# Hydraulic linear actuator with servovalve, 100 kN

**Who needs it**
- Builders of material-testing machines fit it into their load frames for fatigue and static tests. They want one tested unit that bolts in.

**Performance**
- 100 kN push and pull; 152.4 mm dynamic stroke
- 175 mm/s unloaded; the owner can raise this to 350 mm/s on site later
- Small movements (±0.3 mm) at up to 50 Hz
- Carries 60 kg of grips and load cell, and 1 kN of side force at the tool, at full extension

**Safety**
- Set-up mode for fitting specimens: at most 12 kN and 10 mm/s
- Loss of electric power cuts off the oil, stored oil included
- A runaway into the end of travel does no damage
- Pressure parts pass a test at 1.5 times supply pressure

**Must fit**
- Hangs under a 100 mm platen, rod upward, inside a closed base: 115 mm bore, eight M12 screws on a 146 mm circle
- Tool face at least 60 mm above the platen when fully retracted
- Tooling held by an M27 x 2 stud
- Supply: 21 MPa, up to 120 L/min, grade 46 mineral oil at 40 °C; dash-12 flare hoses for pressure and return, dash-6 for drain
- Controller in its own cabinet: adjustable current at 24 V DC, a ±25 mA valve driver and conditioning for a position sensor. No electronics on the actuator; position valid at switch-on
- Electrically operated valves on ISO port patterns, so that owners can replace them
- Oil that passes the rod seals goes to the drain, not to the specimen

**Size and mass**
- Retracted: within 850 x 270 x 400 mm
- At most 115 kg, for the frame builders' hoists

**Business**
- 150 a year
- Factory cost at most €9,000, bought parts included
- We are a precision machine shop. There is no budget for dies or casting patterns, and two fitters build every unit.

The designer's answer:

## What the brief asks of the oil and the steel

At 21 MPa, 100 kN needs 47.6 cm² on each side of the piston. The load reverses, so every joint in the load path works both ways. The worst side load comes at full extension. The rod stands upright, so the oil also lifts 60 kg of tooling and about 19 kg of moving parts, 0.8 kN.

## Design decisions

1. **The rod passes through both ends.** A 105.3 mm bore and 69.9 mm rod give 48.7 cm² on both sides, or 102 kN at 21 MPa. A single-ended cylinder of these diameters has 1.8 times as much area in push as in pull, so force and speed differ with direction. It also guides the rod at the piston. At full extension its supports would be under 40 mm apart, and 1 kN at the tool would load the front bearing with over 11 kN. With a bearing in each end cap, the centres stay 243 mm apart and the load is 2.6 kN.

2. **Plain liners carry the rod.** 2.6 kN on 70 x 25 mm is 1.5 MPa, which suits phenolic laminate running in oil. Hydrostatic bearings would have less friction, but need ground pockets and a constant oil flow; the cost aim rules them out. The piston is 0.2 mm clear of the barrel all round, so only the liners take side load.

3. **Two square caps clamp a round barrel.** A one-piece body, square throughout, would add about 15 kg between the caps (136 cm² x 140 mm of steel, tie bolts deducted) and use up much of the margin below the limit of 115 kg. Oil pushes each cap off with 157 kN, 39 kN per tie bolt. Four M16 bolts of class 12.9 are drawn up to 70 kN each, which also exceeds the 59 kN of the pressure test. The barrel's O-ring grooves have oil on both sides, so its thinnest loaded wall is the spigot, 120 mm outside: 183 MPa at the bore (hoop plus radial) at 21 MPa, 275 MPa in the test, against 345 MPa yield for S355 stock over 16 mm thick.

4. **Oil cushions the last 7.6 mm.** An 80 mm step on each piston face enters a recess with 0.05 mm of gap and throttles the trapped oil. The cap's floor is the final stop. The cushions lie outside the dynamic stroke, so the total is 167.6 mm.

5. **The position sensor sits inside the rod.** An LVDT gives its position at switch-on and keeps its electronics in the cabinet; a magnetostrictive sensor normally has electronics in its head. Behind the rod, the 356 mm coil would make the unit over 1,030 mm long. So the rod has a 22 mm bore, and two posts and a plate hold the coil from the rear. The core hangs on a 4 mm extension, adjusted through the rod's front end.

6. **The valves sit on the cylinder.** Valves on a stand, with 1 m hoses of 14 mm bore, would enlarge each trapped volume from 408 to 562 cm³ at mid-stroke and soften the oil column by 27%, before the hoses stretch. A burst hose could also drop the load. One steel manifold spans both caps instead; dowels in the barrel's shoulders keep the cap tops in one plane.

7. **One servovalve now, room for two.** 57 L/min moves the rod at 195 mm/s. A second valve place, closed by a blanking plate, allows 114 L/min and 390 mm/s. That valve sits half turned, with A and B exchanged, so its current must be reversed. The 14.5 mm galleries carry that at 11.5 m/s. Fitting one valve holds down the first cost.

8. **A poppet shuts off the oil.** The 6 mm holes under the solenoid valve would see 67 m/s at 114 L/min, so the main flow passes a larger poppet, which this valve pilots. Without current, supply pressure and a spring hold the poppet shut, and the servovalve's gallery is vented. The pressure accumulator lies upstream, so its oil is cut off too. In set-up mode a reduced current, 0.17 A, makes the solenoid valve feed the gallery at 2 MPa through a 1 mm orifice: 9.7 kN, and about 35 cm³/s or 7 mm/s.

9. **The accumulators lie along the axis.** One smooths the supply and one the return, each with 0.47 L of gas. Upright on the manifold they would reach 552 mm high; crosswise, 360 mm from the centreline. Lengthwise, above the sensor frame, they fit.

10. **The rod's thread can be renewed.** The M27 thread is in a screwed insert, so a damaged thread doesn't scrap a chromed rod. Push passes from the tool through a loose thrust ring to the rod's end. Pull passes through the insert's M52 thread.

11. **Leakage has a way out.** Outward from each liner come a PTFE high-pressure ring, a drain groove, a U-cup and a wiper. A steel tube joins both grooves to one drain outlet.

## Making 150 a year without dies or patterns

- **Caps, manifold, blanking plate:** C45, milled from block; caps bored on the lathe. Cross-drillings are closed by standard plugs.
- **Piston rod:** 42CrMo4, gun-drilled, turned, ground and hard-chromed. The piston is part of it.
- **Barrel:** S355 heavy-wall tube, turned and honed through.
- **Poppet and seat:** 16MnCr5, turned, case-hardened and ground.
- **Accumulators:** 42CrMo4 tubes and caps, 6061-T6 pistons, all turned.
- **Insert, thrust ring, posts, retainers, core mount, liners:** turned from bar or tube.
- **Sensor plate:** 6061-T6, milled.
- **Poppet spring, core extension, drain tube:** coiled spring steel, threaded 304 wire, sawn S235 tube.
- **Valve guard, post guard and nameplates:** laser-cut; the guards are bent.
- **Bought:** servovalve (ISO 10372), solenoid valve (ISO 4401-03), filter, LVDT, fittings, seals, plugs and screws.

## Assembly and service

1. Press in the dowels; bond each liner on a mandrel centred on the cushion recess. Fit seals, wipers and retainers.
2. Put the barrel into the rear cap, then the rod, then the front cap. Tighten the tie bolts crosswise and check free travel.
3. Screw in the posts; fit the core, then slide the coil over it and bolt on the sensor plate. Screw both halves of the post guard to the plate.
4. Zero and lock the core; fit insert and thrust ring.
5. Complete the manifold on the bench and bolt it on over its dowels and port O-rings.
6. Add fittings, filter, accumulators and drain line. Flush with flushing plates on the valve faces, then fit the valves.
7. Test the pressure side at 31.5 MPa, with the return open and oil in place of gas in the pressure accumulator. Then let the pressure down, drain that oil and charge both accumulators with nitrogen.

Three receptacles take the cables for servovalve, solenoid and sensor. Both valves, the filter and the accumulators come off without opening the cylinder. The filter's check valve locks oil in the pressure accumulator, so the manifold has a hand valve from supply to return, to let it down first. This is a needle cartridge beside the blanking plate, turned from above with a 16 mm spanner.

## Check against the brief

| Target | Verdict |
|---|---|
| 100 kN | To be tested: 102 kN at stall, and weight and friction come off it when pushing up; if friction takes over 1.5 kN, the bore must grow |
| 152.4 mm stroke | Met: 167.6 − 2 x 7.6 mm |
| 175 mm/s | To be tested: 195 mm/s at the valve's rated flow, before losses in filter and galleries |
| 350 mm/s later | To be tested: 390 mm/s with two valves |
| 50 Hz | To be tested |
| Fatigue tests | Not shown: barrel, tie bolts, rod and threads need a fatigue sum, for a number of cycles to be asked of the frame builders |
| 60 kg, 1 kN side force | To be tested: 1.5 MPa on the front liner |
| Set-up mode | To be tested: 9.7 kN, or 10.5 kN downward with the weight; about 7 mm/s |
| Oil cut-off | To be tested |
| Runaway | To be tested |
| 1.5 times pressure | To be tested on every unit; the servovalve is rated at 21 MPa, so its maker must first confirm 31.5 MPa |
| Platen, stud, hoses, controller, ISO patterns | Met: 114.95 mm pilot, eight M12 on 146 mm; M27 x 2; dash-12 and dash-6 flares; 24 V and ±25 mA valves, LVDT; ISO 10372-04-04 and 4401-03-02 |
| Tool above platen, 60 mm | Met: 87 mm |
| Leakage to drain | To be tested |
| 850 x 270 x 400 mm | Met: 754 x 236 x 357 mm retracted |
| 115 kg | To be weighed: 90 to 100 kg by estimate |
| €9,000 | Not costed: quotes and machining times are needed; plain liners, one servovalve and stock material serve it |
| 150 a year, two fitters | Open: assembly hours have to be timed on the first units |

**Trade-offs**
- Cushioning depends on a 0.05 mm gap. At the limit of the tolerances it slows a runaway only a little, and the stop takes the rest. The stop's load at full speed and pressure has yet to be worked out; if piston or cap can't bear it, the gap needs closer tolerances. A second servovalve makes this harder and needs its own test.
- There is no brake. With the oil off, the rod can sink slowly under its tooling. Before release the unit needs a prop between tooling and platen, load-tested to 155 kN: 1.5 times the 103 kN (102 + 0.8) that it bears if the oil comes back on. This need is missed so far: the prop's length and bearing faces have to be worked out from the frame builders' tooling.
- The rod's rear end closes to 9 mm from the sensor plate, so the base must stay closed. On the test bench there is no base, so a guard of 1.5 mm sheet encloses the posts from the rear cap to the plate. Its two halves weigh 1 kg. They leave a 4 mm seam between them on two sides, and a 6 mm slot along each side of the plate, 20 mm deep except at the notch for the sensor's receptacle. The near half comes off to reach the sensor's clamp.
- The rod is free to turn. A test that needs it held needs an outside guide.
- The model still lacks the prop.

design.py (build123d, millimetres) builds the pieces and their assembly, and ends with product, the parts list, where each made piece names the folder of its shop programs. Its other words: bodies: what moves as one, the first standing still; joins: how the copies of a body hold; joints: a tree, each at 0 in the pose drawn; holds_by: the pair that keeps a setting, or hand, or load; flexible: thin and springy; stops: copies that meet at the end of a range; springs: their two ends; cables: drawn only; order: each copy with the way it comes from, and how far; show: about six seconds of the product at work; stands: false if it is held, hung or bolted down; mounted: what a wall, door or bench holds; carries: the load of its use; yearly: how many are made in a year; spec: the ratings, loads, sizes and flows of such a product; drives: what moves each axis; tools: tool points with their payload; tolerances: datums, sizes and fits that matter, by piece. Part 1 of 3:

FILE: design.py
"""Servo-hydraulic test actuator, 100 kN, 152.4 mm dynamic stroke, with its service manifold."""
import math
from collections import namedtuple

from build123d import *


# ---- Cylinder ----
ROD_D = 69.9
BORE = 105.3  # 48.7 cm2 a side: 102 kN at 21 MPa
STROKE = 167.6  # stop to stop
CUSHION = 7.6  # at each end, beyond the dynamic stroke
PARKED = 5  # the piston stands this far off the rear stop
CAP, CAP_L, CAP_EDGE = 170, 97, 1.5
CAP_GAP = 140
AXIS_Z = CAP / 2
BARREL_D, SPIGOT_D = 136, 120
FIT = 0.05  # play of spigots and slip fits, off the shaft
EDGE_BREAK = 0.3  # taken off the milled edges that a hand meets
PISTON_D, PISTON_L = BORE - 0.4, 24  # clear of the barrel: only the bearings carry side load
# The cushion step on each piston face traps 36.8 cm2 of oil, which leaves by a gap 0.05 wide and 6.5 long. With grade 46 oil at 40 C,
# it slows a runaway under 27 MPa. The bearing beside it keeps the step off the recess, so recess and bearing bore are both H7
STEP_D, STEP_PLAY, STEP_LEAD = 80, 0.1, (0.6, 0.3)  # lead-in: length, depth
FRONT_FLOOR = 35  # depth of the piston's stop face in the front cap
REAR_FLOOR = STROKE + PISTON_L - CAP_GAP - FRONT_FLOOR
SPIGOT_GAP = 0.2  # the barrel bears on its shoulders, not on its ends
BARREL_L = STROKE + PISTON_L - 2 * SPIGOT_GAP
BARREL_GROOVE = (4, 6, 114.4)  # from the end, width, diameter
TIE_SQUARE, TIE_L, TIE_SUNK = 128, 240, 24  # class 12.9, drawn up to 70 kN each against 39 kN of oil load
# A dowel in each shoulder of the barrel keeps the tops of both caps in one plane, within 0.04 at the cylinder ports
DOWEL_R, BARREL_DOWEL, MANIFOLD_DOWEL, DOWEL_PLAY = 64, (4, 12, 7), (6, 16, 10), 0.02  # diameter, length, depth in the cap

# Inside each cap, measured outward from the stop face
RECESS_D, RECESS_L = STEP_D + STEP_PLAY, 13
PORT_AT = 10.5
# Each bearing is bonded on an expanding mandrel, which centres its bore on the cushion recess within 0.005 until the glue has cured
BEARING_D, BEARING_L, BEARING_BORE, BEARING_EDGE, BOND = 76, 25, 70, 0.6, 0.02  # 0.05 of play over the chrome
LAND_D = 70.4
SEAL_AT, SEAL_W, SEAL_D = 40, 5.8, 82
SLIDE_RING = 1.5  # radial depth of the PTFE cap rings
DRAIN_AT, DRAIN_W, DRAIN_D = 49, 3, 76
CUP_L, CUP_D = 5.5, 78
SEAT_AT = 60
RETAINER_D, RETAINER_L, RETAINER_PCD = 106, 7, 92
WIPER_AT, WIPER_W, WIPER_D, WIPER_MOUTH = 1.5, 4, 78, 74
PILOT_D, PILOT_L, MOUNT_PCD = 115, 5, 146  # mounting face of the front cap: a turned pilot and eight M12

# ---- Piston rod: it is free to turn, so no spanner on the load train can strain the sensor or its frame ----
ROD_REAR, ROD_FRONT = 237, 404  # from each piston face to that end
ROD_L = ROD_REAR + PISTON_L + ROD_FRONT
ROD_X = -CAP_GAP / 2 - REAR_FLOOR - ROD_REAR + PARKED  # its rear end
ROD_BORE, ROD_MOUTH = 22, 1.5
ROD_LEAD = (4, 1.4)  # 20 degree lead-in for the seals: length, depth
PISTON_GROOVE_D = 93.3
OIL_GROOVE = (7.5, 1.5, 1)  # from the piston's middle, width, depth
# The tool bears on the thrust ring, and that on the rod; the insert touches neither tool nor ring along the axis. So the preload of the tool's stud,
# set by its spiral washers, closes both threads and both faces of the ring; the insert itself gets thread locker and 50 N m against a strap wrench
RING_L, RING_SCREW, RING_ANGLE = 13, (5, 12), 45
INSERT_M, INSERT_P, INSERT_SUNK, INSERT_NOSE = 52, 2, 1, (48, 9)  # it seats on its nose: diameter, length
NECK_D, NECK_FLATS = 42, 36  # centres the ring; the flats take the spanner, then the ring's set screws
TOOL_M, TOOL_P = 27, 2  # load train stud, M27 x 2
SOCKET_L, SOCKET_RELIEF, SOCKET_RELIEF_D = 66, 6, 52.5  # the insert's bore in the rod
SPANNER_D = 5

# ---- Position sensor and rear frame ----
PLATE_W, PLATE_H, PLATE_T = 64, 154, 20
POST_D, POST_L, POST_OFF = 22, 166, 65
POST_COLLAR, POST_HOLE = (24, 2.5), (9, 3.5)  # at the plate: diameter, length; hole for a hook spanner: from the plate, depth
POST_SPIGOT, POST_SPIGOT_L, POST_BOLT_L, POST_BOLT_SEAT = 14, 6, 20, (14, 8.5)
POST_M, POST_STUD_L, POST_RELIEF = 12, 25, (9.4, 3.5)  # screwed into the rear cap
PLATE_X = -CAP_GAP / 2 - CAP_L - POST_L  # its inner face
CLAMP_Z, CLAMP_SEAT, CLAMP_L, CLAMP_WASHER = 26, (15, 5), 45, 1.6  # 3 N m on the M6 screw hold the LVDT with 1.3 kN
SLIT_W, SLIT_Z, HINGE = 4, 44, 5
# Two bent sheets enclose the posts, because the rod's end closes on the plate to 9 mm: width inside, screws off the middle, seam, way for the sensor cable's plug
POST_GUARD_W, POST_GUARD_SCREW, POST_GUARD_SEAM, POST_GUARD_NOTCH = 76, 22, 4, 22
RECEPTACLE, RECEPTACLE_HOLES = 20, 15.1  # MIL-DTL-26482, shell size 8
LVDT_D, LVDT_L, LVDT_BORE = 20.6, 356, 8
LVDT_LIP, LVDT_KEY = (16, 2), (3.8, 2, 6)  # it stops on a lip in the plate: bore, thickness; its key enters the slit: width, height, length
LVDT_X = PLATE_X - PLATE_T + LVDT_LIP[1]
# The core runs in a PTFE liner, which carries it with 0.5 N and puts the extension's first mode near 100 Hz; a funnel finds it anywhere in the rod's bore
LINER_BORE, FUNNEL_D, FUNNEL_L = 6.6, 19.6, 18
LEAD_PLUG, LEAD_PLUG_IN, LEAD_WAY = (7, 9), 4.5, 11.5  # keyed plug in the LVDT's side: diameter, length
CORE_D, CORE_L, CORE_TIP = 6.4, 140, 1.5
EXTENSION_D, EXTENSION_L, EXTENSION_IN = 4, 422, 8  # at mid-stroke the core lies in the middle of the coil; both ends set with thread locker
MOUNT_M, MOUNT_P, MOUNT_THREAD, MOUNT_L = 26, 1.5, 18, 42  # core mount
MOUNT_SUNK, MOUNT_TAPPED, MOUNT_ROOM = 80, 104, 107  # from the rod's front end
MOUNT_LEAD, MOUNT_BLEND = 4, 5  # 17 degree lead-in for its O-ring, from the thread's core to the rod's bore: length, radius of the edge
MOUNT_PILOT, MOUNT_GROOVE = ROD_BORE - 0.2, (3, 2.7, 18.8)  # groove: from the end, width, diameter
MOUNT_SLOT = (3, 3)  # width, depth; the driver that zeroes the core passes the insert and the hollow locking screw
LOCK_L = 10
MOUNT_X = ROD_X + ROD_L - MOUNT_SUNK - MOUNT_L
EXTENSION_X = MOUNT_X + EXTENSION_IN - EXTENSION_L

# ---- Manifold: x and y as in the product, z from the top of the caps ----
BLOCK_X0, BLOCK_X1, BLOCK_X2 = -117, -47, -30  # service block: left, near right, far right
BLOCK_Y, BLOCK_H, NOTCH_Y = 85, 107, -25
LEDGE, LEDGE_H = 2, 65
BOSS_X0, BOSS_Y = -93, -97
VALVE_X, VALVE_Z = 26, 36  # middle of both servovalve places
PAD_W, PAD_Y, PAD_H = 82, 42, 75  # valve block
PAD_X0, PAD_X1 = VALVE_X - PAD_W / 2, VALVE_X + PAD_W / 2
WAIST_Y, WAIST_H = -34, 72
BELLY = 10
FOOT_X, FOOT_H = 107, 13
HUMP_Y0, HUMP_Y1, HUMP_TOP, HUMP_H = -20, 10, 42, 32  # over the front gallery; it falls toward the end of the foot
CORNER_R, NOTCH_R, BLOCK_EDGE = 10.5, 8.5, 2
GALLERY = 14.5  # 114 L/min at 11.5 m/s
# Plugs with a collar and a captive seal, ISO 9974, close what is under pressure; taper plugs, DIN 906, close the return
Plug = namedtuple("Plug", "m pitch length key collar collar_l")
PRESSURE_PLUG, SMALL_PLUG, RETURN_PLUG = Plug(16, 1.5, 12, 8, 22, 5), Plug(8, 1, 8, 4, 12, 4), Plug(16, 1.5, 10, 8, 0, 0)
ORIFICE_PLUG, ORIFICE_D, ORIFICE_SEAT = Plug(8, 1, 8, 4, 0, 0), 1, (8.2, 3)  # sunk under the solenoid valve's B and T
ACCUMULATOR_Y, ACCUMULATOR_Z = 66, 37
ELBOW_X, RETURN_Y, INLET_Y = -81.5, -56, 60
AUX_X, AUX_Z, AUX_ANGLE = -72, 86, 30
BLEED_Y = -27
TOP_HOLE_Y, LIFT_X = -74, -104
FRONT_PORT = (83, -6)
REAR_PORT = (-CAP_GAP / 2 - REAR_FLOOR - PORT_AT, -12)
FOOT_SCREWS = [(88, -29), (88, 29)]
BLOCK_SCREWS, BLOCK_DOWELS = [(-106, -30), (-106, 30)], [(-82, -42), (-82, 42)]
REAR_VENT_X = -41
# Galleries
SWITCHED_Y = RETURN_GALLERY_Y = 12
RETURN_Z, CROSS_Z, CROSS_X, RETURN_RISER_X = 62.5, 61, -58, 41
RISER = (-94, -58)
FRONT_GALLERY_Z, HIGH_Z, LOW_Z, DROP_X = 19, 52, 13, -30
PILOT_Z, PILOT_END, FEED_X, FEED_Z = 82.5, -71, -76, 72
# Main poppet
POPPET_X, POPPET_Z = -71, 36
POPPET_BORE, POPPET_DEEP, SUPPLY_D, REAM_STOCK = 24, 117.6, 18, 0.3
# Its hardened seat is pressed into a pocket that is reamed in line with the bore, and the fit holds it against the full supply pressure; a puller hooks behind it to renew it
SEAT_D, SEAT_LAND, SEAT_POCKET, SEAT_TIGHT, SEAT_L, SEAT_Y = 16, 0.3, 22, 0.06, 18, 22
POPPET_D, POPPET_L, POPPET_NECK, POPPET_NECK_L, POPPET_NOSE = 23.96, 96, 20, 23, 3
POPPET_POCKET, POPPET_POCKET_L, POPPET_POCKET_R = 15.5, 40, 0.7
POPPET_FEED = (3, 6)  # cross hole that lets pilot oil behind the open poppet: diameter, from the rear face
POPPET_GROOVES, POPPET_GROOVE = (20, 35, 50, 65), (1, 0.6)
BIG_PLUG_L, BIG_PLUG_NECK, PILOT_ROOM = 16, 29.8, 29
SPRING_D, SPRING_WIRE, SPRING_FREE, SPRING_COILS = 14, 2, 55, 11
POINT = math.tan(math.radians(20))  # a 140 degree drill point's height over its radius
POPPET_Y = SEAT_Y + POPPET_NOSE - (POPPET_NECK - SEAT_D) / 2 + SEAT_LAND - POPPET_L  # its rear face, shut
POPPET_LIFT = POPPET_Y - BOSS_Y - BIG_PLUG_L
SPRING_L = POPPET_LIFT + POPPET_POCKET_L
# Straight thread O-ring ports: thread, the sealing taper's mouth, depth and angle, full thread, drilled depth
Port = namedtuple("Port", "m pitch mouth deep angle tapped drilled")
DASH_12 = Port(27, 25.4 / 12, 29.2, 3.3, 15, 19, 23)  # SAE J1926-1, 1-1/16-12
DASH_4 = Port(11.1, 25.4 / 20, 12.45, 2.4, 12, 11.5, 14)  # SAE J1926-1, 7/16-20
BIG_PORT = Port(33, 2, 35.4, 3.1, 15, 19, PILOT_ROOM)  # ISO 6149-1, M33 x 2
PORT_M, PORT_P, STUD_L, STUD_NECK = DASH_12.m, DASH_12.pitch, 14, 23.8
AUX_M, AUX_P, AUX_STUD_L, AUX_NECK = DASH_4.m, DASH_4.pitch, 9, 9.2

# ---- Valves ----
# Servovalve face ISO 10372-04-04, without the fifth port for pilot oil; at its standard size it stands wide on this block
SERVO_SCREWS = [(u, v) for u in (-32.5, 32.5) for v in (-22.2, 22.2)]
SERVO_R, SERVO_PORT, SERVO_PIN = 11.1, 8.2, (-12.7, -9.9)
SERVO_PORTS = {"P": (-SERVO_R, 0), "T": (SERVO_R, 0), "A": (0, SERVO_R), "B": (0, -SERVO_R)}
SERVO_RING_SEAT = (14.4, 1.35)
SERVO_W, SERVO_H, SERVO_BASE, SERVO_PAD, SERVO_TOP = 79, 66, 32, 38, 70
COVER_SCREWS, COVER_FLANGE = [(u, v) for u in (-18.5, 18.5) for v in (-14.5, 14.5)], 5
SPOOL_D, SPOOL_L, SPOOL_Z, SPOOL_TRAVEL = 10, 55, 19, 1.5
BLANK_W, BLANK_T, BLANK_LOW, BLANK_HIGH, BLANK_EDGE = 79, 28, -33, 51, 1
# Solenoid valve face ISO 4401-03-02. The standard measures from screw F1, x to the right and y down the face; here the face is turned
# half round, so that both run the other way. Seen from above, the ports follow clockwise as P (far), A (right), T (near), B (left), and the pin lies beside P
ISO_4401 = {"F1": (0, 0), "F2": (40.5, -0.75), "F3": (40.5, 31.75), "F4": (0, 31), "P": (21.5, 25.9), "A": (12.7, 15.5), "T": (21.5, 5.1), "B": (30.2, 15.5), "G": (33, 31.75)}
SOLENOID_FACE = {name: (ISO_4401["F2"][0] / 2 - x, y - ISO_4401["F4"][1] / 2) for name, (x, y) in ISO_4401.items()}
SOLENOID_X, SOLENOID_Y = -72, 18
SOLENOID_SCREWS = [SOLENOID_FACE[f"F{n}"] for n in (1, 2, 3, 4)]
SOLENOID_PORTS = {name: SOLENOID_FACE[name] for name in "PATB"}
SOLENOID_PIN = SOLENOID_FACE["G"]
# It is a proportional reducing valve, which brings the pressure up gently:
#   off: P to A holds the poppet shut, and B to T vents the servovalve
#   low, 0.17 A: B is held at 2 MPa with the poppet still shut; that steers the servovalve's spool, and gives 10 kN, and 7 mm/s through B's orifice, for fitting specimens
#   high, ramped to 0.72 A in 2 to 5 s: B rises to the supply; only then does A open to T, and T's orifice lets the poppet lift at 0.25 m/s
SOLENOID_L, SOLENOID_W, SOLENOID_H, SOLENOID_SEAT = 62, 44, 41, 35
SOLENOID_AXIS, SOLENOID_TRAVEL, SOLENOID_LOW = 21, 4, 2
SOLENOID_LAPS = {"B": 1.4, "A": 3}  # travel at which each port changes over
COIL_L, COIL_W, COIL_SCREWS = 61, 41, 31
PLATE_PINS = (-15, 15)
DIN_X, DIN_W, DIN_H, DIN_SEAT, DIN_GLAND_Z = 79, 25, 38, 31, 29

# ---- Accumulators, from the manifold's face ----
ACC_D, ACC_TUBE_L = 68, 238
ACC_HEX, ACC_HEX_L, ACC_FLANGE = 32, 8, 5
ACC_BORE, ACC_M, ACC_P = 58, 62, 1.5  # 0.47 L of gas; the caps' threads bear 78 MPa of shear at the proof pressure
ACC_THREAD, ACC_RELIEF, ACC_RELIEF_D, ACC_SHOULDER, ACC_CAP_L = 14, 3.5, 62.3, 59.4, 25
ACC_GROOVE, ACC_BACKUP = (2.5, 6.2, 52.2), 1.4  # for an O-ring and its backup ring: from the end, width, diameter
ACC_PISTON_L, ACC_HOLLOW, ACC_END_WALL, ACC_THROAT = 38, 46, 12, 15
ACC_CROWN, ACC_CROWN_R = 8, 8  # the piston's crown bears the full oil pressure when the gas is lost: thickness, radius at its root
ACC_GUIDE, ACC_PISTON_PLAY = (3, 5, 55), 0.4  # two guide rings keep the piston off the bore: from each end, width, groove diameter
# The oil cap is tightened, drilled with the tube and pinned for good: the pin bears 270 N m, so the stud comes out first.
# The gas cap uncovers a vent after 5 mm, with 9 mm of its thread still in. Both holes face down
ACC_PIN, ACC_PIN_AT, ACC_VENT = (5, 20), 6, 2
ACC_TUBE_AT = ACC_HEX_L + ACC_FLANGE
ACC_L = ACC_TUBE_AT + ACC_TUBE_L
ACC_TRAVEL = ACC_TUBE_L - 2 * ACC_CAP_L - ACC_PISTON_L
GUARD_T, GUARD_R, GUARD_W, GUARD_H, GUARD_L, GUARD_SPAN = 1.5, 1.5, 26, 32, 32, 56
GUARD_SCREW, GUARD_HOLE, GUARD_CORNER = 22.5, 4.5, 2

# ---- Fittings and plates ----
ELBOW_H, ELBOW_REACH, ELBOW_BODY, ELBOW_BORE = 30, 39, 25, 15.5
LONG_ELBOW_H, LONG_ELBOW_REACH = 44, 30
FILTER_L, FILTER_W, FILTER_D, FILTER_NECK, BOWL_D, BOWL_END = 86, 33, 54, 36, 46, 90
FILTER_YAW, FILTER_TILT = 8, 40  # bowl, element and inlet hose pass the pressure accumulator
TUBE_D, TUBE_WALL, TUBE_FROM = 6, 1, 15  # drain line, close along the far side
TUBE_L = CAP_GAP + FRONT_FLOOR + REAR_FLOOR + 2 * DRAIN_AT + DRAIN_W - 2 * TUBE_FROM
BANJO_W, BANJO_RING, BANJO_IN = 20, 1, 8
BANJO_BOLT_L = BANJO_W + 2 * BANJO_RING + BANJO_IN
VENT_X, VENT_Y = 140, 1
NAMEPLATE, NAMEPLATE_AT = (66, 54), (121.5, -4.5)
TYPE_PLATE, TYPE_PLATE_AT = (30, 48), (24, 11)
LABEL_T, LABEL_R, LABEL_INSET, LABEL_HOLE = 0.5, 2, 3.5, 2.3

PITCH = {2.5: 0.45, 3: 0.5, 4: 0.7, 5: 0.8, 6: 1, 8: 1.25, 10: 1.5, 12: 1.75, 16: 2}
UP, DOWN, LEFT, RIGHT, NEAR, FAR = (0, 0, 1), (0, 0, -1), (-1, 0, 0), (1, 0, 0), (0, -1, 0), (0, 1, 0)
ON_BASE = (Align.CENTER, Align.CENTER, Align.MIN)

# ---- Holes ----
# depth: at full diameter; thread: (major, pitch, depth); seat and ream: (diameter, depth); angle: the drill's point; port: its sealing taper
Drilling = namedtuple("Drilling", "at way d depth thread seat ream angle port", defaults=(None, None, None, 140, None))


def in_jig(*holes):
    """Holes from the drill press end in a twist drill's point."""
    return [h._replace(angle=118) for h in holes]


def tapped(at, way, m, engaged, pitch=None, depth=0, seat=None):
    """A hole for a thread that goes in by `engaged`: tapped 1.5 pitches further, and drilled 1.6 more."""
    pitch = pitch or PITCH[m]
    thread = math.ceil(2 * engaged + 3 * pitch) / 2
    return Drilling(at, way, round((m - pitch) * 20) / 20, max(depth, math.ceil(2 * thread + 3.2 * pitch) / 2), (m, pitch, thread), seat)


def gallery(at, way, depth, plug=PRESSURE_PLUG, proud=0):
    """An oil gallery at the tap drill's size of its plug, with a seat that sinks the collar as far as the next crossing allows."""
    sunk = plug.collar_l - proud
    return tapped(at, way, plug.m, sunk + plug.length, plug.pitch, depth, (plug.collar + 0.5, sunk) if sunk else None)


def port(at, way, size=DASH_12):
    return Drilling(at, way, round((size.m - size.pitch) * 20) / 20, size.drilled, (size.m, size.pitch, size.tapped), port=size)


def taper(size):
    """A port's mouth as (diameter, depth): the O-ring's taper, and 45 degrees on to the thread."""
    throat = size.mouth - 2 * size.deep * math.tan(math.radians(size.angle))
    return [(size.mouth, 0), (throat, size.deep), (size.m, size.deep + (throat - size.m) / 2)]


def dowel_hole(at, way, size, loose=False):
    """Reamed to grip the dowel in a cap, or to slip over what stands out of it."""
    d, length, pressed = size
    depth = length - pressed + 1 if loose else pressed + 1
    return Drilling(at, way, d - 0.2, depth + 0.5, ream=(d + DOWEL_PLAY * loose, depth))


def circle(diameter, count, start=0):
    return [(diameter / 2 * math.cos(a), diameter / 2 * math.sin(a)) for a in (math.radians(start + 360 * k / count) for k in range(count))]


def square(side):
    return [(u * side / 2, v * side / 2) for u in (-1, 1) for v in (-1, 1)]


def label_holes(size, at=(0, 0)):
    return [(at[0] + u * (size[0] / 2 - LABEL_INSET), at[1] + v * (size[1] / 2 - LABEL_INSET)) for u in (-1, 1) for v in (-1, 1)]


PORT_RING_SEAT = (20.5, 2)
RETAINER_SCREWS = circle(RETAINER_PCD, 6, 30)
FRONT_GALLERY_R = 71  # over the barrel's spigot


def cap_holes(side, floor):
    """What both caps have. Each cap's origin is the middle of its inner face; side is +1 at the front."""
    drain = (side * (floor + DRAIN_AT + DRAIN_W / 2), CAP / 2, 0)
    screws = FOOT_SCREWS if side > 0 else BLOCK_SCREWS
    return {
        "retainer screws": in_jig(*(tapped((side * (floor + SEAT_AT), y, z), (-side, 0, 0), 5, 9) for y, z in RETAINER_SCREWS)),
        "barrel dowel": in_jig(dowel_hole((0, 0, -DOWEL_R), (side, 0, 0), BARREL_DOWEL)),
        "drain port": [tapped(drain, NEAR, 10, BANJO_IN, 1)],
        "drain": [Drilling(drain, NEAR, 4, (CAP - DRAIN_D) / 2 + 0.5)],
        "manifold screws": [tapped((x - side * CAP_GAP / 2, y, CAP / 2), DOWN, 8, 12) for x, y in screws],
    }


FRONT_PORT_X = FRONT_PORT[0] - CAP_GAP / 2
FRONT_CAP_HOLES = cap_holes(1, FRONT_FLOOR) | {
    "tie bolts": in_jig(*(tapped((0, y, z), RIGHT, 16, 24) for y, z in square(TIE_SQUARE))),
    "mounting holes": [tapped((CAP_L, y, z), LEFT, 12, 18) for y, z in circle(MOUNT_PCD, 8, 22.5)],
    "cylinder port": [Drilling((FRONT_PORT_X, FRONT_PORT[1], CAP / 2), DOWN, GALLERY, CAP / 2 - FRONT_GALLERY_R, seat=PORT_RING_SEAT)],
    "galleries": [gallery((CAP_L, FRONT_PORT[1], FRONT_GALLERY_R), LEFT, CAP_L - FRONT_PORT_X, proud=-1),  # its plug stops under the mounting face
                  gallery((FRONT_FLOOR + PORT_AT, FRONT_PORT[1], -CAP / 2), UP, CAP / 2 + FRONT_GALLERY_R)],
    "air vent": [gallery((VENT_X - CAP_GAP / 2, VENT_Y, CAP / 2), DOWN, CAP / 2 - FRONT_GALLERY_R, SMALL_PLUG, 2.5)],
    "nameplate pins": [Drilling((x - CAP_GAP / 2, -CAP / 2, z), FAR, 2, 6) for x, z in label_holes(NAMEPLATE, NAMEPLATE_AT)],
}
REAR_CAP_HOLES = cap_holes(-1, REAR_FLOOR) | {
    "tie bolts": [Drilling((-CAP_L, y, z), RIGHT, 17, CAP_L + 0.5, seat=(31, TIE_SUNK)) for y, z in square(TIE_SQUARE)],
    "posts": [tapped((-CAP_L, 0, z), RIGHT, POST_M, POST_STUD_L, seat=(POST_SPIGOT, POST_SPIGOT_L + 0.5)) for z in (-POST_OFF, POST_OFF)],
    "manifold dowels": [dowel_hole((x + CAP_GAP / 2, y, CAP / 2), DOWN, MANIFOLD_DOWEL) for x, y in BLOCK_DOWELS],
    "cylinder port": [Drilling((REAR_PORT[0] + CAP_GAP / 2, REAR_PORT[1], CAP / 2), DOWN, GALLERY, (CAP - BEARING_BORE) / 2, seat=PORT_RING_SEAT)],
}


def solenoid_port(name, bottom, orifice=False):
    at, plug = (SOLENOID_X + SOLENOID_PORTS[name][0], SOLENOID_Y + SOLENOID_PORTS[name][1], BLOCK_H), ORIFICE_PLUG
    return tapped(at, DOWN, plug.m, ORIFICE_SEAT[1] + plug.length, plug.pitch, BLOCK_H - bottom, ORIFICE_SEAT) if orifice else Drilling(at, DOWN, 6, BLOCK_H - bottom)


SEAT_DEEP = SEAT_Y + SEAT_L - BOSS_Y
POPPET_AT = (POPPET_X, BOSS_Y, POPPET_Z)
SCREW_SEAT = (14, 8.5)
MANIFOLD_HOLES = {
    # Supply: inlet, pressure accumulator, the poppet's nose and the solenoid valve's P
    "inlet port": [port((ELBOW_X, INLET_Y, BLOCK_H), DOWN)],
    "pressure accumulator port": [port((BLOCK_X0, ACCUMULATOR_Y, ACCUMULATOR_Z), RIGHT)],
    "supply": [Drilling((ELBOW_X, INLET_Y, BLOCK_H), DOWN, 16, BLOCK_H - ACCUMULATOR_Z),
               Drilling((BLOCK_X0, ACCUMULATOR_Y, ACCUMULATOR_Z), RIGHT, 16, POPPET_X - BLOCK_X0),
               Drilling(POPPET_AT, FAR, SUPPLY_D, ACCUMULATOR_Y - BOSS_Y),
               solenoid_port("P", FEED_Z)],
    "solenoid feed": [gallery((FEED_X, BLOCK_Y, FEED_Z), NEAR, BLOCK_Y - SOLENOID_Y - SOLENOID_PORTS["P"][1] + 2, SMALL_PLUG)],
    "poppet plug": [port(POPPET_AT, FAR, BIG_PORT)],
    "poppet bore": [Drilling(POPPET_AT, FAR, POPPET_BORE - REAM_STOCK, POPPET_DEEP, ream=(POPPET_BORE, POPPET_DEEP - 1))],
    "seat pocket": [Drilling(POPPET_AT, FAR, SEAT_POCKET - REAM_STOCK, SEAT_DEEP, ream=(SEAT_POCKET, SEAT_DEEP - 0.6), angle=180)],
    # Pilot: the solenoid valve's A to the room behind the poppet
    "pilot": [solenoid_port("A", PILOT_Z - 2)],
    "pilot gallery": [gallery((CROSS_X, BLOCK_Y, PILOT_Z), NEAR, BLOCK_Y - PILOT_END)],
    "pilot drop": [gallery((CROSS_X, TOP_HOLE_Y, BLOCK_H), DOWN, BLOCK_H - POPPET_Z - 6, SMALL_PLUG)],
    # Switched pressure: the poppet's side and the solenoid valve's B to both servovalve places
    "switched gallery": [gallery((BLOCK_X0, SWITCHED_Y, VALVE_Z - 2), RIGHT, VALVE_X - SERVO_R - BLOCK_X0)],
    "ramp and vent": [solenoid_port("B", POPPET_Z + 4, orifice=True)],
    "servovalve ports": [Drilling((VALVE_X + u, -PAD_Y, VALVE_Z + v), FAR, SERVO_PORT, 2 * PAD_Y + 1) for u, v in SERVO_PORTS.values()],
    # A to the rear chamber, B to the front one, and the bleed between them
    "rear galleries": [gallery((PAD_X1 + CORNER_R, REAR_PORT[1], HIGH_Z), LEFT, PAD_X1 + CORNER_R - REAR_VENT_X, proud=-CORNER_R),
                       gallery((DROP_X, REAR_PORT[1], -BELLY), UP, BELLY + HIGH_Z, proud=3),
                       gallery((BLOCK_X0, REAR_PORT[1], LOW_Z), RIGHT, DROP_X - BLOCK_X0, proud=4.5)],
    "air vent": [gallery((REAR_VENT_X, REAR_PORT[1], BLOCK_H), DOWN, BLOCK_H - HIGH_Z, SMALL_PLUG)],
    "front gallery": [gallery((FOOT_X, FRONT_PORT[1], FRONT_GALLERY_Z), LEFT, FOOT_X - VALVE_X)],
    "cylinder ports": [Drilling((*REAR_PORT, 0), UP, GALLERY, LOW_Z), Drilling((*FRONT_PORT, 0), UP, GALLERY, FRONT_GALLERY_Z)],
    "bleed port": [port((VALVE_X, BLEED_Y, PAD_H), DOWN, DASH_4)],
    "bleed": [Drilling((VALVE_X, BLEED_Y, PAD_H), DOWN, 6, PAD_H - VALVE_Z), Drilling((VALVE_X, BLEED_Y, PAD_H), DOWN, 4.5, PAD_H - VALVE_Z + SERVO_R)],
    # Hand valve from supply to return, which lets the pressure accumulator down: the same cartridge as the bleed's, so its seat lies as deep
    "release port": [port((BLOCK_X2, INLET_Y, CROSS_Z), LEFT, DASH_4)],
    "release": [Drilling((BLOCK_X2, INLET_Y, CROSS_Z), LEFT, 6, PAD_H - VALVE_Z), Drilling((BLOCK_X2, INLET_Y, CROSS_Z), LEFT, 4.5, BLOCK_X2 - ELBOW_X)],
    # Return: T of all valves to the return accumulator and the outlet
    "return galleries": [gallery((RETURN_RISER_X, RETURN_GALLERY_Y, -BELLY), UP, BELLY + RETURN_Z, RETURN_PLUG),
                         gallery((PAD_X1, RETURN_GALLERY_Y, RETURN_Z), LEFT, PAD_X1 - SOLENOID_X - SOLENOID_PORTS["T"][0], RETURN_PLUG),
                         gallery((CROSS_X, BLOCK_Y, CROSS_Z), NEAR, BLOCK_Y - RETURN_Y, RETURN_PLUG),
                         gallery((BLOCK_X0, RETURN_Y, CROSS_Z), RIGHT, CROSS_X - BLOCK_X0, RETURN_PLUG)],
    "return riser": [gallery((*RISER, 0), UP, CROSS_Z, proud=-1)],  # a collared plug, which stops under the face that lies on the cap
    "poppet damper": [solenoid_port("T", RETURN_Z, orifice=True)],
    "return port": [port((ELBOW_X, RETURN_Y, BLOCK_H), DOWN)],
    "return accumulator port": [port((BLOCK_X0, -ACCUMULATOR_Y, ACCUMULATOR_Z), RIGHT)],
    "auxiliary port": [port((AUX_X, -BLOCK_Y, AUX_Z), FAR, DASH_4)],
    "return": [Drilling((ELBOW_X, RETURN_Y, BLOCK_H), DOWN, 16, BLOCK_H - CROSS_Z),
               Drilling((AUX_X, -BLOCK_Y, AUX_Z), FAR, 5, BLOCK_Y + RETURN_Y)],
    # Fastening
    "block screws": [Drilling((x, y, BLOCK_H), DOWN, 9, BLOCK_H + 0.5, seat=SCREW_SEAT) for x, y in BLOCK_SCREWS],
    "dowels": [dowel_hole((x, y, 0), UP, MANIFOLD_DOWEL, loose=True) for x, y in BLOCK_DOWELS],
    "foot screws": [Drilling((x, y, FOOT_H), DOWN, 9, FOOT_H + 0.5, seat=SCREW_SEAT) for x, y in FOOT_SCREWS],
    "servovalve screws": [tapped((VALVE_X + u, s * PAD_Y, VALVE_Z + v), (0, -s, 0), 8, 13) for s in (-1, 1) for u, v in SERVO_SCREWS],
    "servovalve pins": [Drilling((VALVE_X + SERVO_PIN[0], s * PAD_Y, VALVE_Z - s * SERVO_PIN[1]), (0, -s, 0), 3.5, 4) for s in (-1, 1)],
    "solenoid screws": [tapped((SOLENOID_X + u, SOLENOID_Y + v, BLOCK_H), DOWN, 5, 10) for u, v in SOLENOID_SCREWS],
    "solenoid pin": [Drilling((SOLENOID_X + SOLENOID_PIN[0], SOLENOID_Y + SOLENOID_PIN[1], BLOCK_H), DOWN, 4, 5)],
    "bracket hole": [tapped((LIFT_X, TOP_HOLE_Y, BLOCK_H), DOWN, 10, 12)],
    "type plate pins": [Drilling((x, y, PAD_H), DOWN, 2, 4.5) for x, y in label_holes(TYPE_PLATE, TYPE_PLATE_AT)],
}
BLANK_HOLES = {
    "screws": [Drilling((u, v, BLANK_T), DOWN, 8.5, BLANK_T + 0.5) for u, v in SERVO_SCREWS],
    "O-ring seats": [Drilling((u, v, 0), UP, 0, 0, seat=SERVO_RING_SEAT) for u, v in SERVO_PORTS.values()],
}
# The rear plate's origin is on the axis, in its inner face
PLATE_HOLES = {
    "LVDT bore": [Drilling((0, 0, 0), LEFT, LVDT_D - REAM_STOCK, PLATE_T - LVDT_LIP[1], ream=(LVDT_D, PLATE_T - LVDT_LIP[1] - 0.5), angle=180)],
    "LVDT lip": [Drilling((0, 0, 0), LEFT, LVDT_LIP[0], PLATE_T + 1)],
    "post seats": [Drilling((0, 0, z), LEFT, 9, PLATE_T + 1, seat=(POST_SPIGOT, POST_SPIGOT_L + 0.5)) for z in (-POST_OFF, POST_OFF)],
    "post bolt heads": [Drilling((-PLATE_T, 0, z), RIGHT, 0, 0, seat=POST_BOLT_SEAT) for z in (-POST_OFF, POST_OFF)],
    "clamp screw": [tapped((-PLATE_T / 2, PLATE_W / 2, CLAMP_Z), NEAR, 6, PLATE_W / 2 - 1)],
    "clamp screw way": [Drilling((-PLATE_T / 2, -PLATE_W / 2, CLAMP_Z), FAR, 6.6, PLATE_W / 2 - 1, seat=CLAMP_SEAT)],
    "lead way": [Drilling((-PLATE_T / 2, -PLATE_W / 2, 0), FAR, LEAD_WAY, PLATE_W / 2 - 8)],
    "receptacle screws": [tapped((-PLATE_T / 2 + u, -PLATE_W / 2, v), FAR, 2.5, 4.5) for u, v in square(RECEPTACLE_HOLES)],
    "guard screws": [tapped((-PLATE_T / 2, y, s * PLATE_H / 2), (0, 0, -s), 4, 4.5) for y in (-POST_GUARD_SCREW, POST_GUARD_SCREW) for s in (1, -1)],
}
BARREL_HOLES = {"dowels": in_jig(dowel_hole((0, -DOWEL_R, REAR_FLOOR - SPIGOT_GAP), UP, BARREL_DOWEL, loose=True),
                                 dowel_hole((0, -DOWEL_R, BARREL_L - FRONT_FLOOR + SPIGOT_GAP), DOWN, BARREL_DOWEL, loose=True))}
RING_HOLES = {"set screws": in_jig(*(tapped((s * ROD_D / 2, 0, RING_L / 2), (-s, 0, 0), RING_SCREW[0], (ROD_D - NECK_D) / 2 + 1) for s in (1, -1)))}
POST_HOLES = {"spanner hole": in_jig(Drilling((POST_D / 2, 0, POST_HOLE[0]), LEFT, SPANNER_D, POST_HOLE[1]))}
ACC_TUBE_HOLES = {"lock pin": in_jig(Drilling((0, ACC_D / 2, ACC_PIN_AT), NEAR, ACC_PIN[0], ACC_D - ACC_BORE)),
                  "vent": in_jig(Drilling((0, ACC_D / 2, ACC_TUBE_L - ACC_THREAD + ACC_RELIEF / 2), NEAR, ACC_VENT, ACC_D - ACC_BORE))}
OIL_CAP_HOLES = {"lock pin": in_jig(Drilling((0, -ACC_M / 2, ACC_CAP_L - ACC_PIN_AT), FAR, ACC_PIN[0], ACC_PIN[1] - (ACC_D - ACC_M) / 2 + 1))}
GAS_CAP_HOLES = {
    "guard screws": in_jig(*(tapped((x, 0, ACC_CAP_L), DOWN, 4, 4.5) for x in (-GUARD_SCREW, GUARD_SCREW))),
    "spanner holes": in_jig(*(Drilling((0, y, ACC_CAP_L), DOWN, SPANNER_D, 5) for y in (-GUARD_SCREW, GUARD_SCREW))),
}
POPPET_HOLES = {"pilot feed": in_jig(Drilling((POPPET_BORE / 2, 0, POPPET_FEED[1]), LEFT, POPPET_FEED[0], POPPET_BORE + 1))}
MOUNT_SEAT = Drilling((0, 0, ROD_L), DOWN, MOUNT_M - MOUNT_P, MOUNT_ROOM, (MOUNT_M, MOUNT_P, MOUNT_TAPPED))
POST_BOLT_HOLE = tapped((0, 0, -POST_SPIGOT_L), UP, 8, POST_BOLT_L + POST_BOLT_SEAT[1] + POST_SPIGOT_L - PLATE_T)
MOUNT_HOLE = tapped((0, 0, 0), UP, EXTENSION_D, EXTENSION_IN)
GAS_VALVE_HOLE = port((0, 0, ACC_CAP_L), DOWN, DASH_4._replace(tapped=ACC_END_WALL + 3, drilled=ACC_END_WALL + 5))


def point(d, angle=140):
    """The height of a drill's point; drills over 25 mm have a flat end."""
    return d / 2 / math.tan(math.radians(angle / 2)) if d <= 25 and angle < 180 else 0


def every(table):
    return [h for holes in table.values() for h in holes]


# ---- Modelling helpers ----
def outline(points, plane=Plane.XY, rounds=()):
    """A sketch through the points; rounds: (point, radius) for the corners that are rounded."""
    with BuildSketch() as sketch:
        with BuildLine():
            Polyline(*points, close=True)
        make_face()
        for corner, radius in rounds:
            fillet(sketch.vertices().sort_by_distance((*corner, 0))[0], radius)
    return plane * sketch.sketch


def spin(points, mode=Mode.ADD, axis=Axis.Z):
    """Revolves a half section of (diameter, height) points."""
    flat = Plane.XZ if axis == Axis.Z else Plane((0, 0, 0), x_dir=FAR, z_dir=DOWN)
    revolve(outline([(d / 2, z) for d, z in points], flat), axis, mode=mode)


def ring(inner, outer, start, width):
    return [(inner, start), (outer, start), (outer, start + width), (inner, start + width)]


def facing(at, way, x_dir=None):
    return Plane(at, x_dir=x_dir, z_dir=way).location


def peg(d, length, at=(0, 0, 0), way=UP, mode=Mode.ADD):
    with Locations(facing(at, way)):
        Cylinder(d / 2, length, align=ON_BASE, mode=mode)


def passage(d, length, at=(0, 0, 0), way=UP):
    peg(d, length, at, way, Mode.SUBTRACT)


def hexagon(flats, length, at=(0, 0, 0), way=UP, mode=Mode.ADD):
    with BuildSketch() as sketch:
        RegularPolygon(flats / 2, 6, major_radius=False)
    extrude(facing(at, way) * sketch.sketch, length, dir=way, mode=mode)


def slab(x0, x1, y0, y1, z0, z1, mode=Mode.ADD):
    with Locations((x0, y0, z0)):
        Box(x1 - x0, y1 - y0, z1 - z0, align=Align.MIN, mode=mode)


def drill(holes):
    """Cuts each hole with its point, thread, reamed length, and seat or taper."""
    for h in holes:
        steps = [s for s in (h.seat, h.thread and (h.thread[0], h.thread[2]), h.ream, h.d and (h.d, h.depth)) if s]
        section = [(0, -1)]
        if h.port:
            section += [(h.port.mouth / 2, -1), *((d / 2, depth) for d, depth in taper(h.port))]
        top = section[-1][1]
        for d, depth in steps:
            section += [(d / 2, top)] * (section[-1] != (d / 2, top)) + [(d / 2, depth)]
            top = depth
        section.append((0, top + point(h.d, h.angle)))
        with BuildPart(mode=Mode.PRIVATE) as tool:
            revolve(outline(section, Plane.XZ), Axis.Z)
        add(facing(h.at, h.way) * tool.part, mode=Mode.SUBTRACT)


def bevelled_box(x0, x1, y0, y1, z0, z1, edge):
    """A block with all twelve edges chamfered, mitred at the corners."""
    with BuildPart() as block:
        for mode, axis in ((Mode.ADD, Axis.X), (Mode.INTERSECT, Axis.Y), (Mode.INTERSECT, Axis.Z)):
            with BuildPart(mode=mode) as prism:
                slab(x0, x1, y0, y1, z0, z1)
                chamfer(prism.edges().filter_by(axis), edge)
    return block.part


def tube(inner, outer, length):
    with BuildPart() as part:
        spin(ring(inner, outer, 0, length))
    return part.part


# ---- Cylinder ----
def cap_bore(floor):
    """From the inner face outward: barrel spigot, cushion recess, bearing seat and land."""
    seat = floor + RECESS_L
    return [(SPIGOT_D + 2, 0), (SPIGOT_D, 3), (SPIGOT_D, floor), (RECESS_D + 1, floor), (RECESS_D, floor + 0.5), (RECESS_D, seat),
            (BEARING_D + 1, seat), (BEARING_D, seat + 0.5), (BEARING_D, seat + BEARING_L), (LAND_D, seat + BEARING_L), (LAND_D, floor + SEAT_AT - CUP_L)]


def cap_mouth(floor, end):
    """From the outer end inward: the retainer's seat and the pocket of the low-pressure seal."""
    seat = floor + SEAT_AT
    return [(RETAINER_D + 1, end), (RETAINER_D, end - 0.5), (RETAINER_D, seat), (CUP_D + 1, seat), (CUP_D, seat - 1), (CUP_D, seat - CUP_L), (LAND_D, seat - CUP_L)]


PILOT_SECTION = [(PILOT_D - FIT - 2, CAP_L + PILOT_L), (PILOT_D - FIT, CAP_L + PILOT_L - 1), (PILOT_D - FIT, CAP_L)]


def cap_grooves(floor):
    return [(SEAL_D, floor + SEAL_AT, SEAL_W), (DRAIN_D, floor + DRAIN_AT, DRAIN_W)]


def end_cap(side, floor, holes):
    end = CAP_L + PILOT_L * (side > 0)
    with BuildPart() as cap:
        add(bevelled_box(*sorted((0, side * CAP_L)), -CAP / 2, CAP / 2, -CAP / 2, CAP / 2, CAP_EDGE))
        if side > 0:
            spin([(0, end), *PILOT_SECTION, (0, CAP_L)], axis=Axis.X)
        through = [(0, 0), *cap_bore(floor), *cap_mouth(floor, end)[-2::-1], (0, end)]
        for section in (through, *(ring(ROD_D, *groove) for groove in cap_grooves(floor))):
            spin([(d, side * x) for d, x in section], Mode.SUBTRACT, Axis.X)
        drill(every(holes))
    return cap.part


def make_front_cap():
    return end_cap(1, FRONT_FLOOR, FRONT_CAP_HOLES)


def make_rear_cap():
    return end_cap(-1, REAR_FLOOR, REAR_CAP_HOLES)


def barrel_end(floor):
    """One spigot, from its end to the shoulder."""
    spigot, length = SPIGOT_D - FIT, floor - SPIGOT_GAP
    return [(spigot - 1, 0), (spigot, 1.5), (spigot, length), (BARREL_D - 1, length), (BARREL_D, length + 0.5)]


BARREL_MOUTH = [(BORE + 2.5, 0), (BORE, 4)]  # lead-in for the piston seal


def make_barrel():
    at, width, d = BARREL_GROOVE
    with BuildPart() as barrel:
        spin([*BARREL_MOUTH[::-1], *barrel_end(REAR_FLOOR), *((d, BARREL_L - z) for d, z in barrel_end(FRONT_FLOOR)[::-1] + BARREL_MOUTH)])
        for start in (at, BARREL_L - at - width):
            spin(ring(d, BARREL_D, start, width), Mode.SUBTRACT)
        drill(every(BARREL_HOLES))
    return barrel.part


def rod_half(length):
    """From one end of the rod to the piston's rim."""
    step = length - CUSHION
    return [(ROD_D - 2 * ROD_LEAD[1], 0), (ROD_D, ROD_LEAD[0]), (ROD_D, step), (STEP_D - 2 * STEP_LEAD[1], step), (STEP_D, step + STEP_LEAD[0]), (STEP_D, length),
            (PISTON_D - 1, length), (PISTON_D, length + 1)]


PISTON_MID = ROD_REAR + PISTON_L / 2
ROD_GROOVES = [(PISTON_GROOVE_D, PISTON_MID - SEAL_W / 2, SEAL_W),
               *((PISTON_D - 2 * OIL_GROOVE[2], PISTON_MID + s * OIL_GROOVE[0] - OIL_GROOVE[1] / 2, OIL_GROOVE[1]) for s in (-1, 1))]
MOUNT_MOUTH = [(MOUNT_SEAT.d, ROD_L - MOUNT_ROOM), (ROD_BORE, ROD_L - MOUNT_ROOM - MOUNT_LEAD)]


def make_piston_rod():
    (_, lead_start), (_, lead_end) = MOUNT_MOUTH
    with BuildPart() as rod:
        spin([(ROD_BORE, ROD_MOUTH), (ROD_BORE + 2 * ROD_MOUTH, 0), *rod_half(ROD_REAR), *((d, ROD_L - z) for d, z in rod_half(ROD_FRONT)[::-1]), (ROD_BORE, ROD_L)])
        for d, start, width in ROD_GROOVES:
            spin(ring(d, BORE + 1, start, width), Mode.SUBTRACT)
        passage(INSERT_M, SOCKET_L, (0, 0, ROD_L), DOWN)
        spin(ring(INSERT_M - 1, SOCKET_RELIEF_D, ROD_L - SOCKET_L, SOCKET_RELIEF), Mode.SUBTRACT)
        drill([MOUNT_SEAT])
        spin([(0, lead_start), *MOUNT_MOUTH, (0, lead_end)], Mode.SUBTRACT)
        fillet(rod.edges().filter_by_position(Axis.Z, lead_end, lead_end), MOUNT_BLEND)
    return rod.part


NOSE_END, NECK_END = INSERT_NOSE[1] - SOCKET_L, RING_L - INSERT_SUNK
INSERT_NOSE_SECTION = [(INSERT_NOSE[0] - 2, -SOCKET_L), (INSERT_NOSE[0], 1 - SOCKET_L), (INSERT_NOSE[0], NOSE_END - 2), (INSERT_M, NOSE_END)]
INSERT_NECK_SECTION = [(INSERT_M, -INSERT_SUNK - 1.5), (INSERT_M - 3, -INSERT_SUNK), (NECK_D - FIT, -INSERT_SUNK), (NECK_D - FIT, NECK_END - 1), (NECK_D - FIT - 2, NECK_END)]


def make_rod_insert():
    """The rod's replaceable thread; z = 0 is the end face of the rod."""
    with BuildPart() as insert:
        spin([(TOOL_M, -SOCKET_L), *INSERT_NOSE_SECTION, *INSERT_NECK_SECTION, (TOOL_M, NECK_END)])
        for s in (-1, 1):
            slab(*sorted((s * NECK_FLATS / 2, s * NECK_D)), -NECK_D, NECK_D, 0, RING_L, Mode.SUBTRACT)
    return insert.part


RING_RIM = [(ROD_D - 1, 0), (ROD_D, 0.5), (ROD_D, RING_L - 1), (ROD_D - 2, RING_L)]
RING_BORE = [(NECK_D + 1, RING_L), (NECK_D, RING_L - 0.5), (NECK_D, 0.5), (NECK_D + 1, 0)]


def make_thrust_ring():
    with BuildPart() as collar:
        spin([*RING_RIM, *RING_BORE])
        drill(every(RING_HOLES))
    return collar.part


def make_rod_bearing():
    with BuildPart() as bearing:
        spin(ring(BEARING_BORE, BEARING_D - BOND, 0, BEARING_L))
        chamfer(bearing.edges().filter_by(GeomType.CIRCLE), BEARING_EDGE)
    return bearing.part


RETAINER_SINK = (11.2, 5.5)  # ISO 10642 M5: head, clearance hole
RETAINER_RIM = [(RETAINER_D - FIT - 1.2, 0), (RETAINER_D - FIT, 0.6), (RETAINER_D - FIT, RETAINER_L - 0.6), (RETAINER_D - FIT - 1.2, RETAINER_L)]


def make_seal_retainer():
    head, hole = RETAINER_SINK
    with BuildPart() as retainer:
        spin([(LAND_D, 0), *RETAINER_RIM, (WIPER_MOUTH, RETAINER_L), (WIPER_MOUTH, WIPER_AT), (LAND_D, WIPER_AT)])
        spin(ring(LAND_D, WIPER_D, WIPER_AT, WIPER_W), Mode.SUBTRACT)
        with Locations(*((x, y, RETAINER_L) for x, y in RETAINER_SCREWS)):
            CounterSinkHole(hole / 2, head / 2, counter_sink_angle=90)
    return retainer.part


def make_low_pressure_seal():
    """A U-cup, its lips toward z = 0."""
    with BuildPart() as seal:
        spin([(ROD_D + 0.4, CUP_L), (CUP_D - 0.4, CUP_L), (CUP_D + 0.5, 1.2), (CUP_D - 1.6, 0.3), ((ROD_D + CUP_D) / 2, 3), (ROD_D + 1.6, 0.3), (ROD_D - 0.5, 1.2)])
    return seal.part


def make_wiper():
    with BuildPart() as wiper:
        spin([(ROD_D + 1.5, 0), (WIPER_D, 0), (WIPER_D, WIPER_W), (WIPER_MOUTH - 0.4, WIPER_W), (ROD_D + 1, WIPER_W + 1), (ROD_D - 0.5, WIPER_W + 0.5), (ROD_D + 1.5, 2)])
    return wiper.part


# ---- Position sensor and rear frame ----
SLIT = [(0, 0), (0, SLIT_Z), (PLATE_W / 2 + SLIT_W, SLIT_Z)]  # frees the jaw that clamps the LVDT
HINGE_SLIT = [(PLATE_W / 2 + SLIT_W, 0), (LVDT_D / 2 + HINGE + SLIT_W / 2, 0)]  # leaves the jaw a thin hinge


def make_rear_plate():
    with BuildPart() as plate:
        slab(-PLATE_T, 0, -PLATE_W / 2, PLATE_W / 2, -PLATE_H / 2, PLATE_H / 2)
        with BuildSketch(Plane.YZ):
            for a, b in (*zip(SLIT, SLIT[1:]), HINGE_SLIT):
                SlotCenterPoint(((a[0] + b[0]) / 2, (a[1] + b[1]) / 2), b, SLIT_W)
        extrude(amount=-PLATE_T, mode=Mode.SUBTRACT)
        drill(every(PLATE_HOLES))
    return plate.part


SPIGOT, STUD_AT, STUD_END = POST_SPIGOT - FIT, POST_L + POST_SPIGOT_L, POST_L + POST_STUD_L
POST_HEAD = [(SPIGOT - 2, -POST_SPIGOT_L), (SPIGOT, 1 - POST_SPIGOT_L), (SPIGOT, 0), (POST_COLLAR[0], 0), POST_COLLAR, (POST_D, POST_COLLAR[1])]
POST_FOOT = [(POST_D, POST_L - 0.5), (POST_D - 1, POST_L), (SPIGOT, POST_L), (SPIGOT, STUD_AT - 0.5), (SPIGOT - 1, STUD_AT), (POST_M, STUD_AT), (POST_M, STUD_END - 1.3),
             (POST_M - 2.6, STUD_END)]


def make_post():
    """z = 0 is the collar's face, on which the rear plate bears."""
    with BuildPart() as post:
        spin([(0, -POST_SPIGOT_L), *POST_HEAD, *POST_FOOT, (0, STUD_END)])
        spin(ring(POST_RELIEF[0], POST_D, STUD_AT, POST_RELIEF[1]), Mode.SUBTRACT)
        drill([POST_BOLT_HOLE, *every(POST_HOLES)])
    return post.part


def post_guard(side):
    """Half of the sheet guard round the posts, from the rear plate's origin; side is -1 for the near half."""
    w, h, t, seam = POST_GUARD_W / 2, PLATE_H / 2, GUARD_T, POST_GUARD_SEAM / 2
    section = [(seam, h + t), (w + t, h + t), (w + t, -h - t), (seam, -h - t), (seam, -h), (w, -h), (w, h), (seam, h)]
    rounds = [((side * y, s * z), r) for y, z, r in ((w + t, h + t, GUARD_R + t), (w, h, GUARD_R)) for s in (1, -1)]
    with BuildPart() as guard:
        extrude(outline([(side * y, z) for y, z in section], Plane.YZ.offset(-PLATE_T), rounds), PLATE_T + POST_L - 1, dir=RIGHT)
        passage(GUARD_HOLE, 2 * (h + t), (-PLATE_T / 2, side * POST_GUARD_SCREW, -h - t))
        if side < 0:  # the LVDT's receptacle looks out here
            slab(-PLATE_T - 1, 0.5, -w - t - 1, 1 - w, -POST_GUARD_NOTCH / 2, POST_GUARD_NOTCH / 2, Mode.SUBTRACT)
    return guard.part


def make_near_post_guard():
    return post_guard(-1)


def make_far_post_guard():
    return post_guard(1)


MOUNT_SECTION = [(MOUNT_PILOT - 1.6, 0), (MOUNT_PILOT, 0.8), (MOUNT_PILOT, MOUNT_L - MOUNT_THREAD), (MOUNT_M, MOUNT_L - MOUNT_THREAD + 1), (MOUNT_M, MOUNT_L - 1), (MOUNT_M - 2, MOUNT_L)]


def make_core_mount():
    at, width, d = MOUNT_GROOVE
    with BuildPart() as mount:
        spin([(0, 0), *MOUNT_SECTION, (0, MOUNT_L)])
        spin(ring(d, MOUNT_M, at, width), Mode.SUBTRACT)
        slab(-MOUNT_M, MOUNT_M, -MOUNT_SLOT[0] / 2, MOUNT_SLOT[0] / 2, MOUNT_L - MOUNT_SLOT[1], MOUNT_L, Mode.SUBTRACT)
        drill([MOUNT_HOLE])
    return mount.part

def make_core_extension():
    with BuildPart() as extension:
        peg(EXTENSION_D, EXTENSION_L)
    return extension.part


LEAD_PLUG_AT = (LEAD_PLUG_IN - LVDT_D / 2, 0, PLATE_T / 2 - LVDT_LIP[1])  # the floor of the LVDT's socket


def make_lvdt_coil():
    """One primary between two secondaries, potted in a stainless tube, with a key on top and a keyed socket in its side."""
    width, height, length = LVDT_KEY
    with BuildPart() as coil:
        spin(ring(LVDT_BORE, LVDT_D - 0.02, 0, LVDT_L))
        chamfer(coil.edges().filter_by(GeomType.CIRCLE), 0.8)
        slab(-width / 2, width / 2, LVDT_D / 2 - 1, LVDT_D / 2 + height, 1, 1 + length)
        passage(LEAD_PLUG[0], LVDT_D, LEAD_PLUG_AT, LEFT)
        slab(-LVDT_D, LEAD_PLUG_AT[0], 0, LEAD_PLUG[0] / 2 + 0.8, LEAD_PLUG_AT[2] - 0.8, LEAD_PLUG_AT[2] + 0.8, Mode.SUBTRACT)
    return coil.part


def make_lvdt_liner():
    end = LVDT_L + FUNNEL_L
    with BuildPart() as liner:
        spin([(LINER_BORE, 0), (LVDT_BORE, 0), (LVDT_BORE, LVDT_L), (LVDT_D - 0.2, LVDT_L), (LVDT_D - 0.2, end), (FUNNEL_D, end), (LINER_BORE, LVDT_L + 2)])
    return liner.part


def make_lvdt_core():
    with BuildPart() as core:
        spin([(0, 0), (CORE_D - 2 * CORE_TIP, 0), (CORE_D, 2 * CORE_TIP), (CORE_D, CORE_L - 0.5), (CORE_D - 1, CORE_L), (0, CORE_L)])
        passage(EXTENSION_D, EXTENSION_IN + 2, (0, 0, CORE_L), DOWN)
    return core.part


def make_lvdt_plug():
    d, length = LEAD_PLUG
    with BuildPart() as plug:
        peg(d, length)
        chamfer(plug.edges().filter_by(GeomType.CIRCLE), 0.4)
        slab(0, d / 2 + 0.7, -0.7, 0.7, 0.5, length - 0.5)  # key
    return plug.part


def make_receptacle():
    with BuildPart() as receptacle:
        with BuildSketch():
            RectangleRounded(RECEPTACLE, RECEPTACLE, 2.4)
            with Locations(*square(RECEPTACLE_HOLES)):
                Circle(1.45, mode=Mode.SUBTRACT)
        extrude(amount=1.5)
        spin([(0, -7), (11, -7), (11, 0), (12, 0), (12, 12), (9.6, 12), (9.6, 4), (0, 4)])
        for x, y in circle(4.6, 4, 45):
            peg(1, 7, (x, y, 4))
        for x, y in circle(11, 3, 90):  # bayonet pins
            peg(1.8, 1.7, (x, y, 9), (x, y, 0))
        slab(-0.8, 0.8, 4, 5, 4, 11)  # key
    return receptacle.part


# ---- Manifold ----
BLOCK_PLAN = [(BLOCK_X0, -BLOCK_Y), (BLOCK_X1, -BLOCK_Y), (BLOCK_X1, NOTCH_Y), (BLOCK_X2, NOTCH_Y), (BLOCK_X2, BLOCK_Y), (BLOCK_X0, BLOCK_Y)]


def make_manifold():
    with BuildPart() as manifold:
        with BuildPart() as block:  # service block
            extrude(outline(BLOCK_PLAN, rounds=[((BLOCK_X1, NOTCH_Y), NOTCH_R)]), BLOCK_H, dir=UP)
            chamfer(block.edges().group_by(Axis.Z)[-1], BLOCK_EDGE)
        slab(BLOCK_X0, BLOCK_X1, -BLOCK_Y - LEDGE, 0, 0, LEDGE_H)
        with BuildPart() as boss:  # for the poppet's plug
            slab(BOSS_X0, BLOCK_X1, BOSS_Y, -BLOCK_Y, 0, LEDGE_H)
            chamfer(boss.edges().group_by(Axis.Y)[0], BLOCK_EDGE)
        slab(BLOCK_X1, PAD_X0, WAIST_Y, PAD_Y, -BELLY, WAIST_H)
        slab(BLOCK_X1, BLOCK_X2, PAD_Y, BLOCK_Y, -BELLY, 0)
        with BuildPart() as pad:  # valve block
            slab(PAD_X0, PAD_X1, -PAD_Y, PAD_Y, -BELLY, PAD_H)
            chamfer(pad.edges().group_by(Axis.Z)[-1], BLOCK_EDGE)
        for y0, y1, high, low in ((-PAD_Y, PAD_Y, FOOT_H, FOOT_H), (HUMP_Y0, HUMP_Y1, HUMP_TOP, HUMP_H)):  # front foot and hump
            side = [(VALVE_X, 0), (FOOT_X, 0), (FOOT_X, low), (PAD_X1, high), (PAD_X1, WAIST_H), (VALVE_X, WAIST_H)]
            extrude(outline(side, Plane.XZ.offset(-y0), [((PAD_X1, high), CORNER_R)]), y1 - y0, dir=FAR)
        drill(every(MANIFOLD_HOLES))
    return manifold.part


POPPET_SECTION = [(POPPET_D - 1.6, 0), (POPPET_D, 0.8), (POPPET_D, POPPET_L - POPPET_NECK_L - 2), (POPPET_NECK, POPPET_L - POPPET_NECK_L),
                  (POPPET_NECK, POPPET_L - POPPET_NOSE), (POPPET_NECK - 2 * POPPET_NOSE, POPPET_L)]


def make_poppet():
    with BuildPart() as poppet:
        spin([(0, 0), *POPPET_SECTION, (0, POPPET_L)])
        for at in POPPET_GROOVES:  # pressure-balancing grooves
            spin(ring(POPPET_D - 2 * POPPET_GROOVE[1], POPPET_BORE + 1, at, POPPET_GROOVE[0]), Mode.SUBTRACT)
        passage(POPPET_POCKET, POPPET_POCKET_L)
        fillet(poppet.edges().filter_by_position(Axis.Z, POPPET_POCKET_L, POPPET_POCKET_L), POPPET_POCKET_R)
        drill(every(POPPET_HOLES))
    return poppet.part
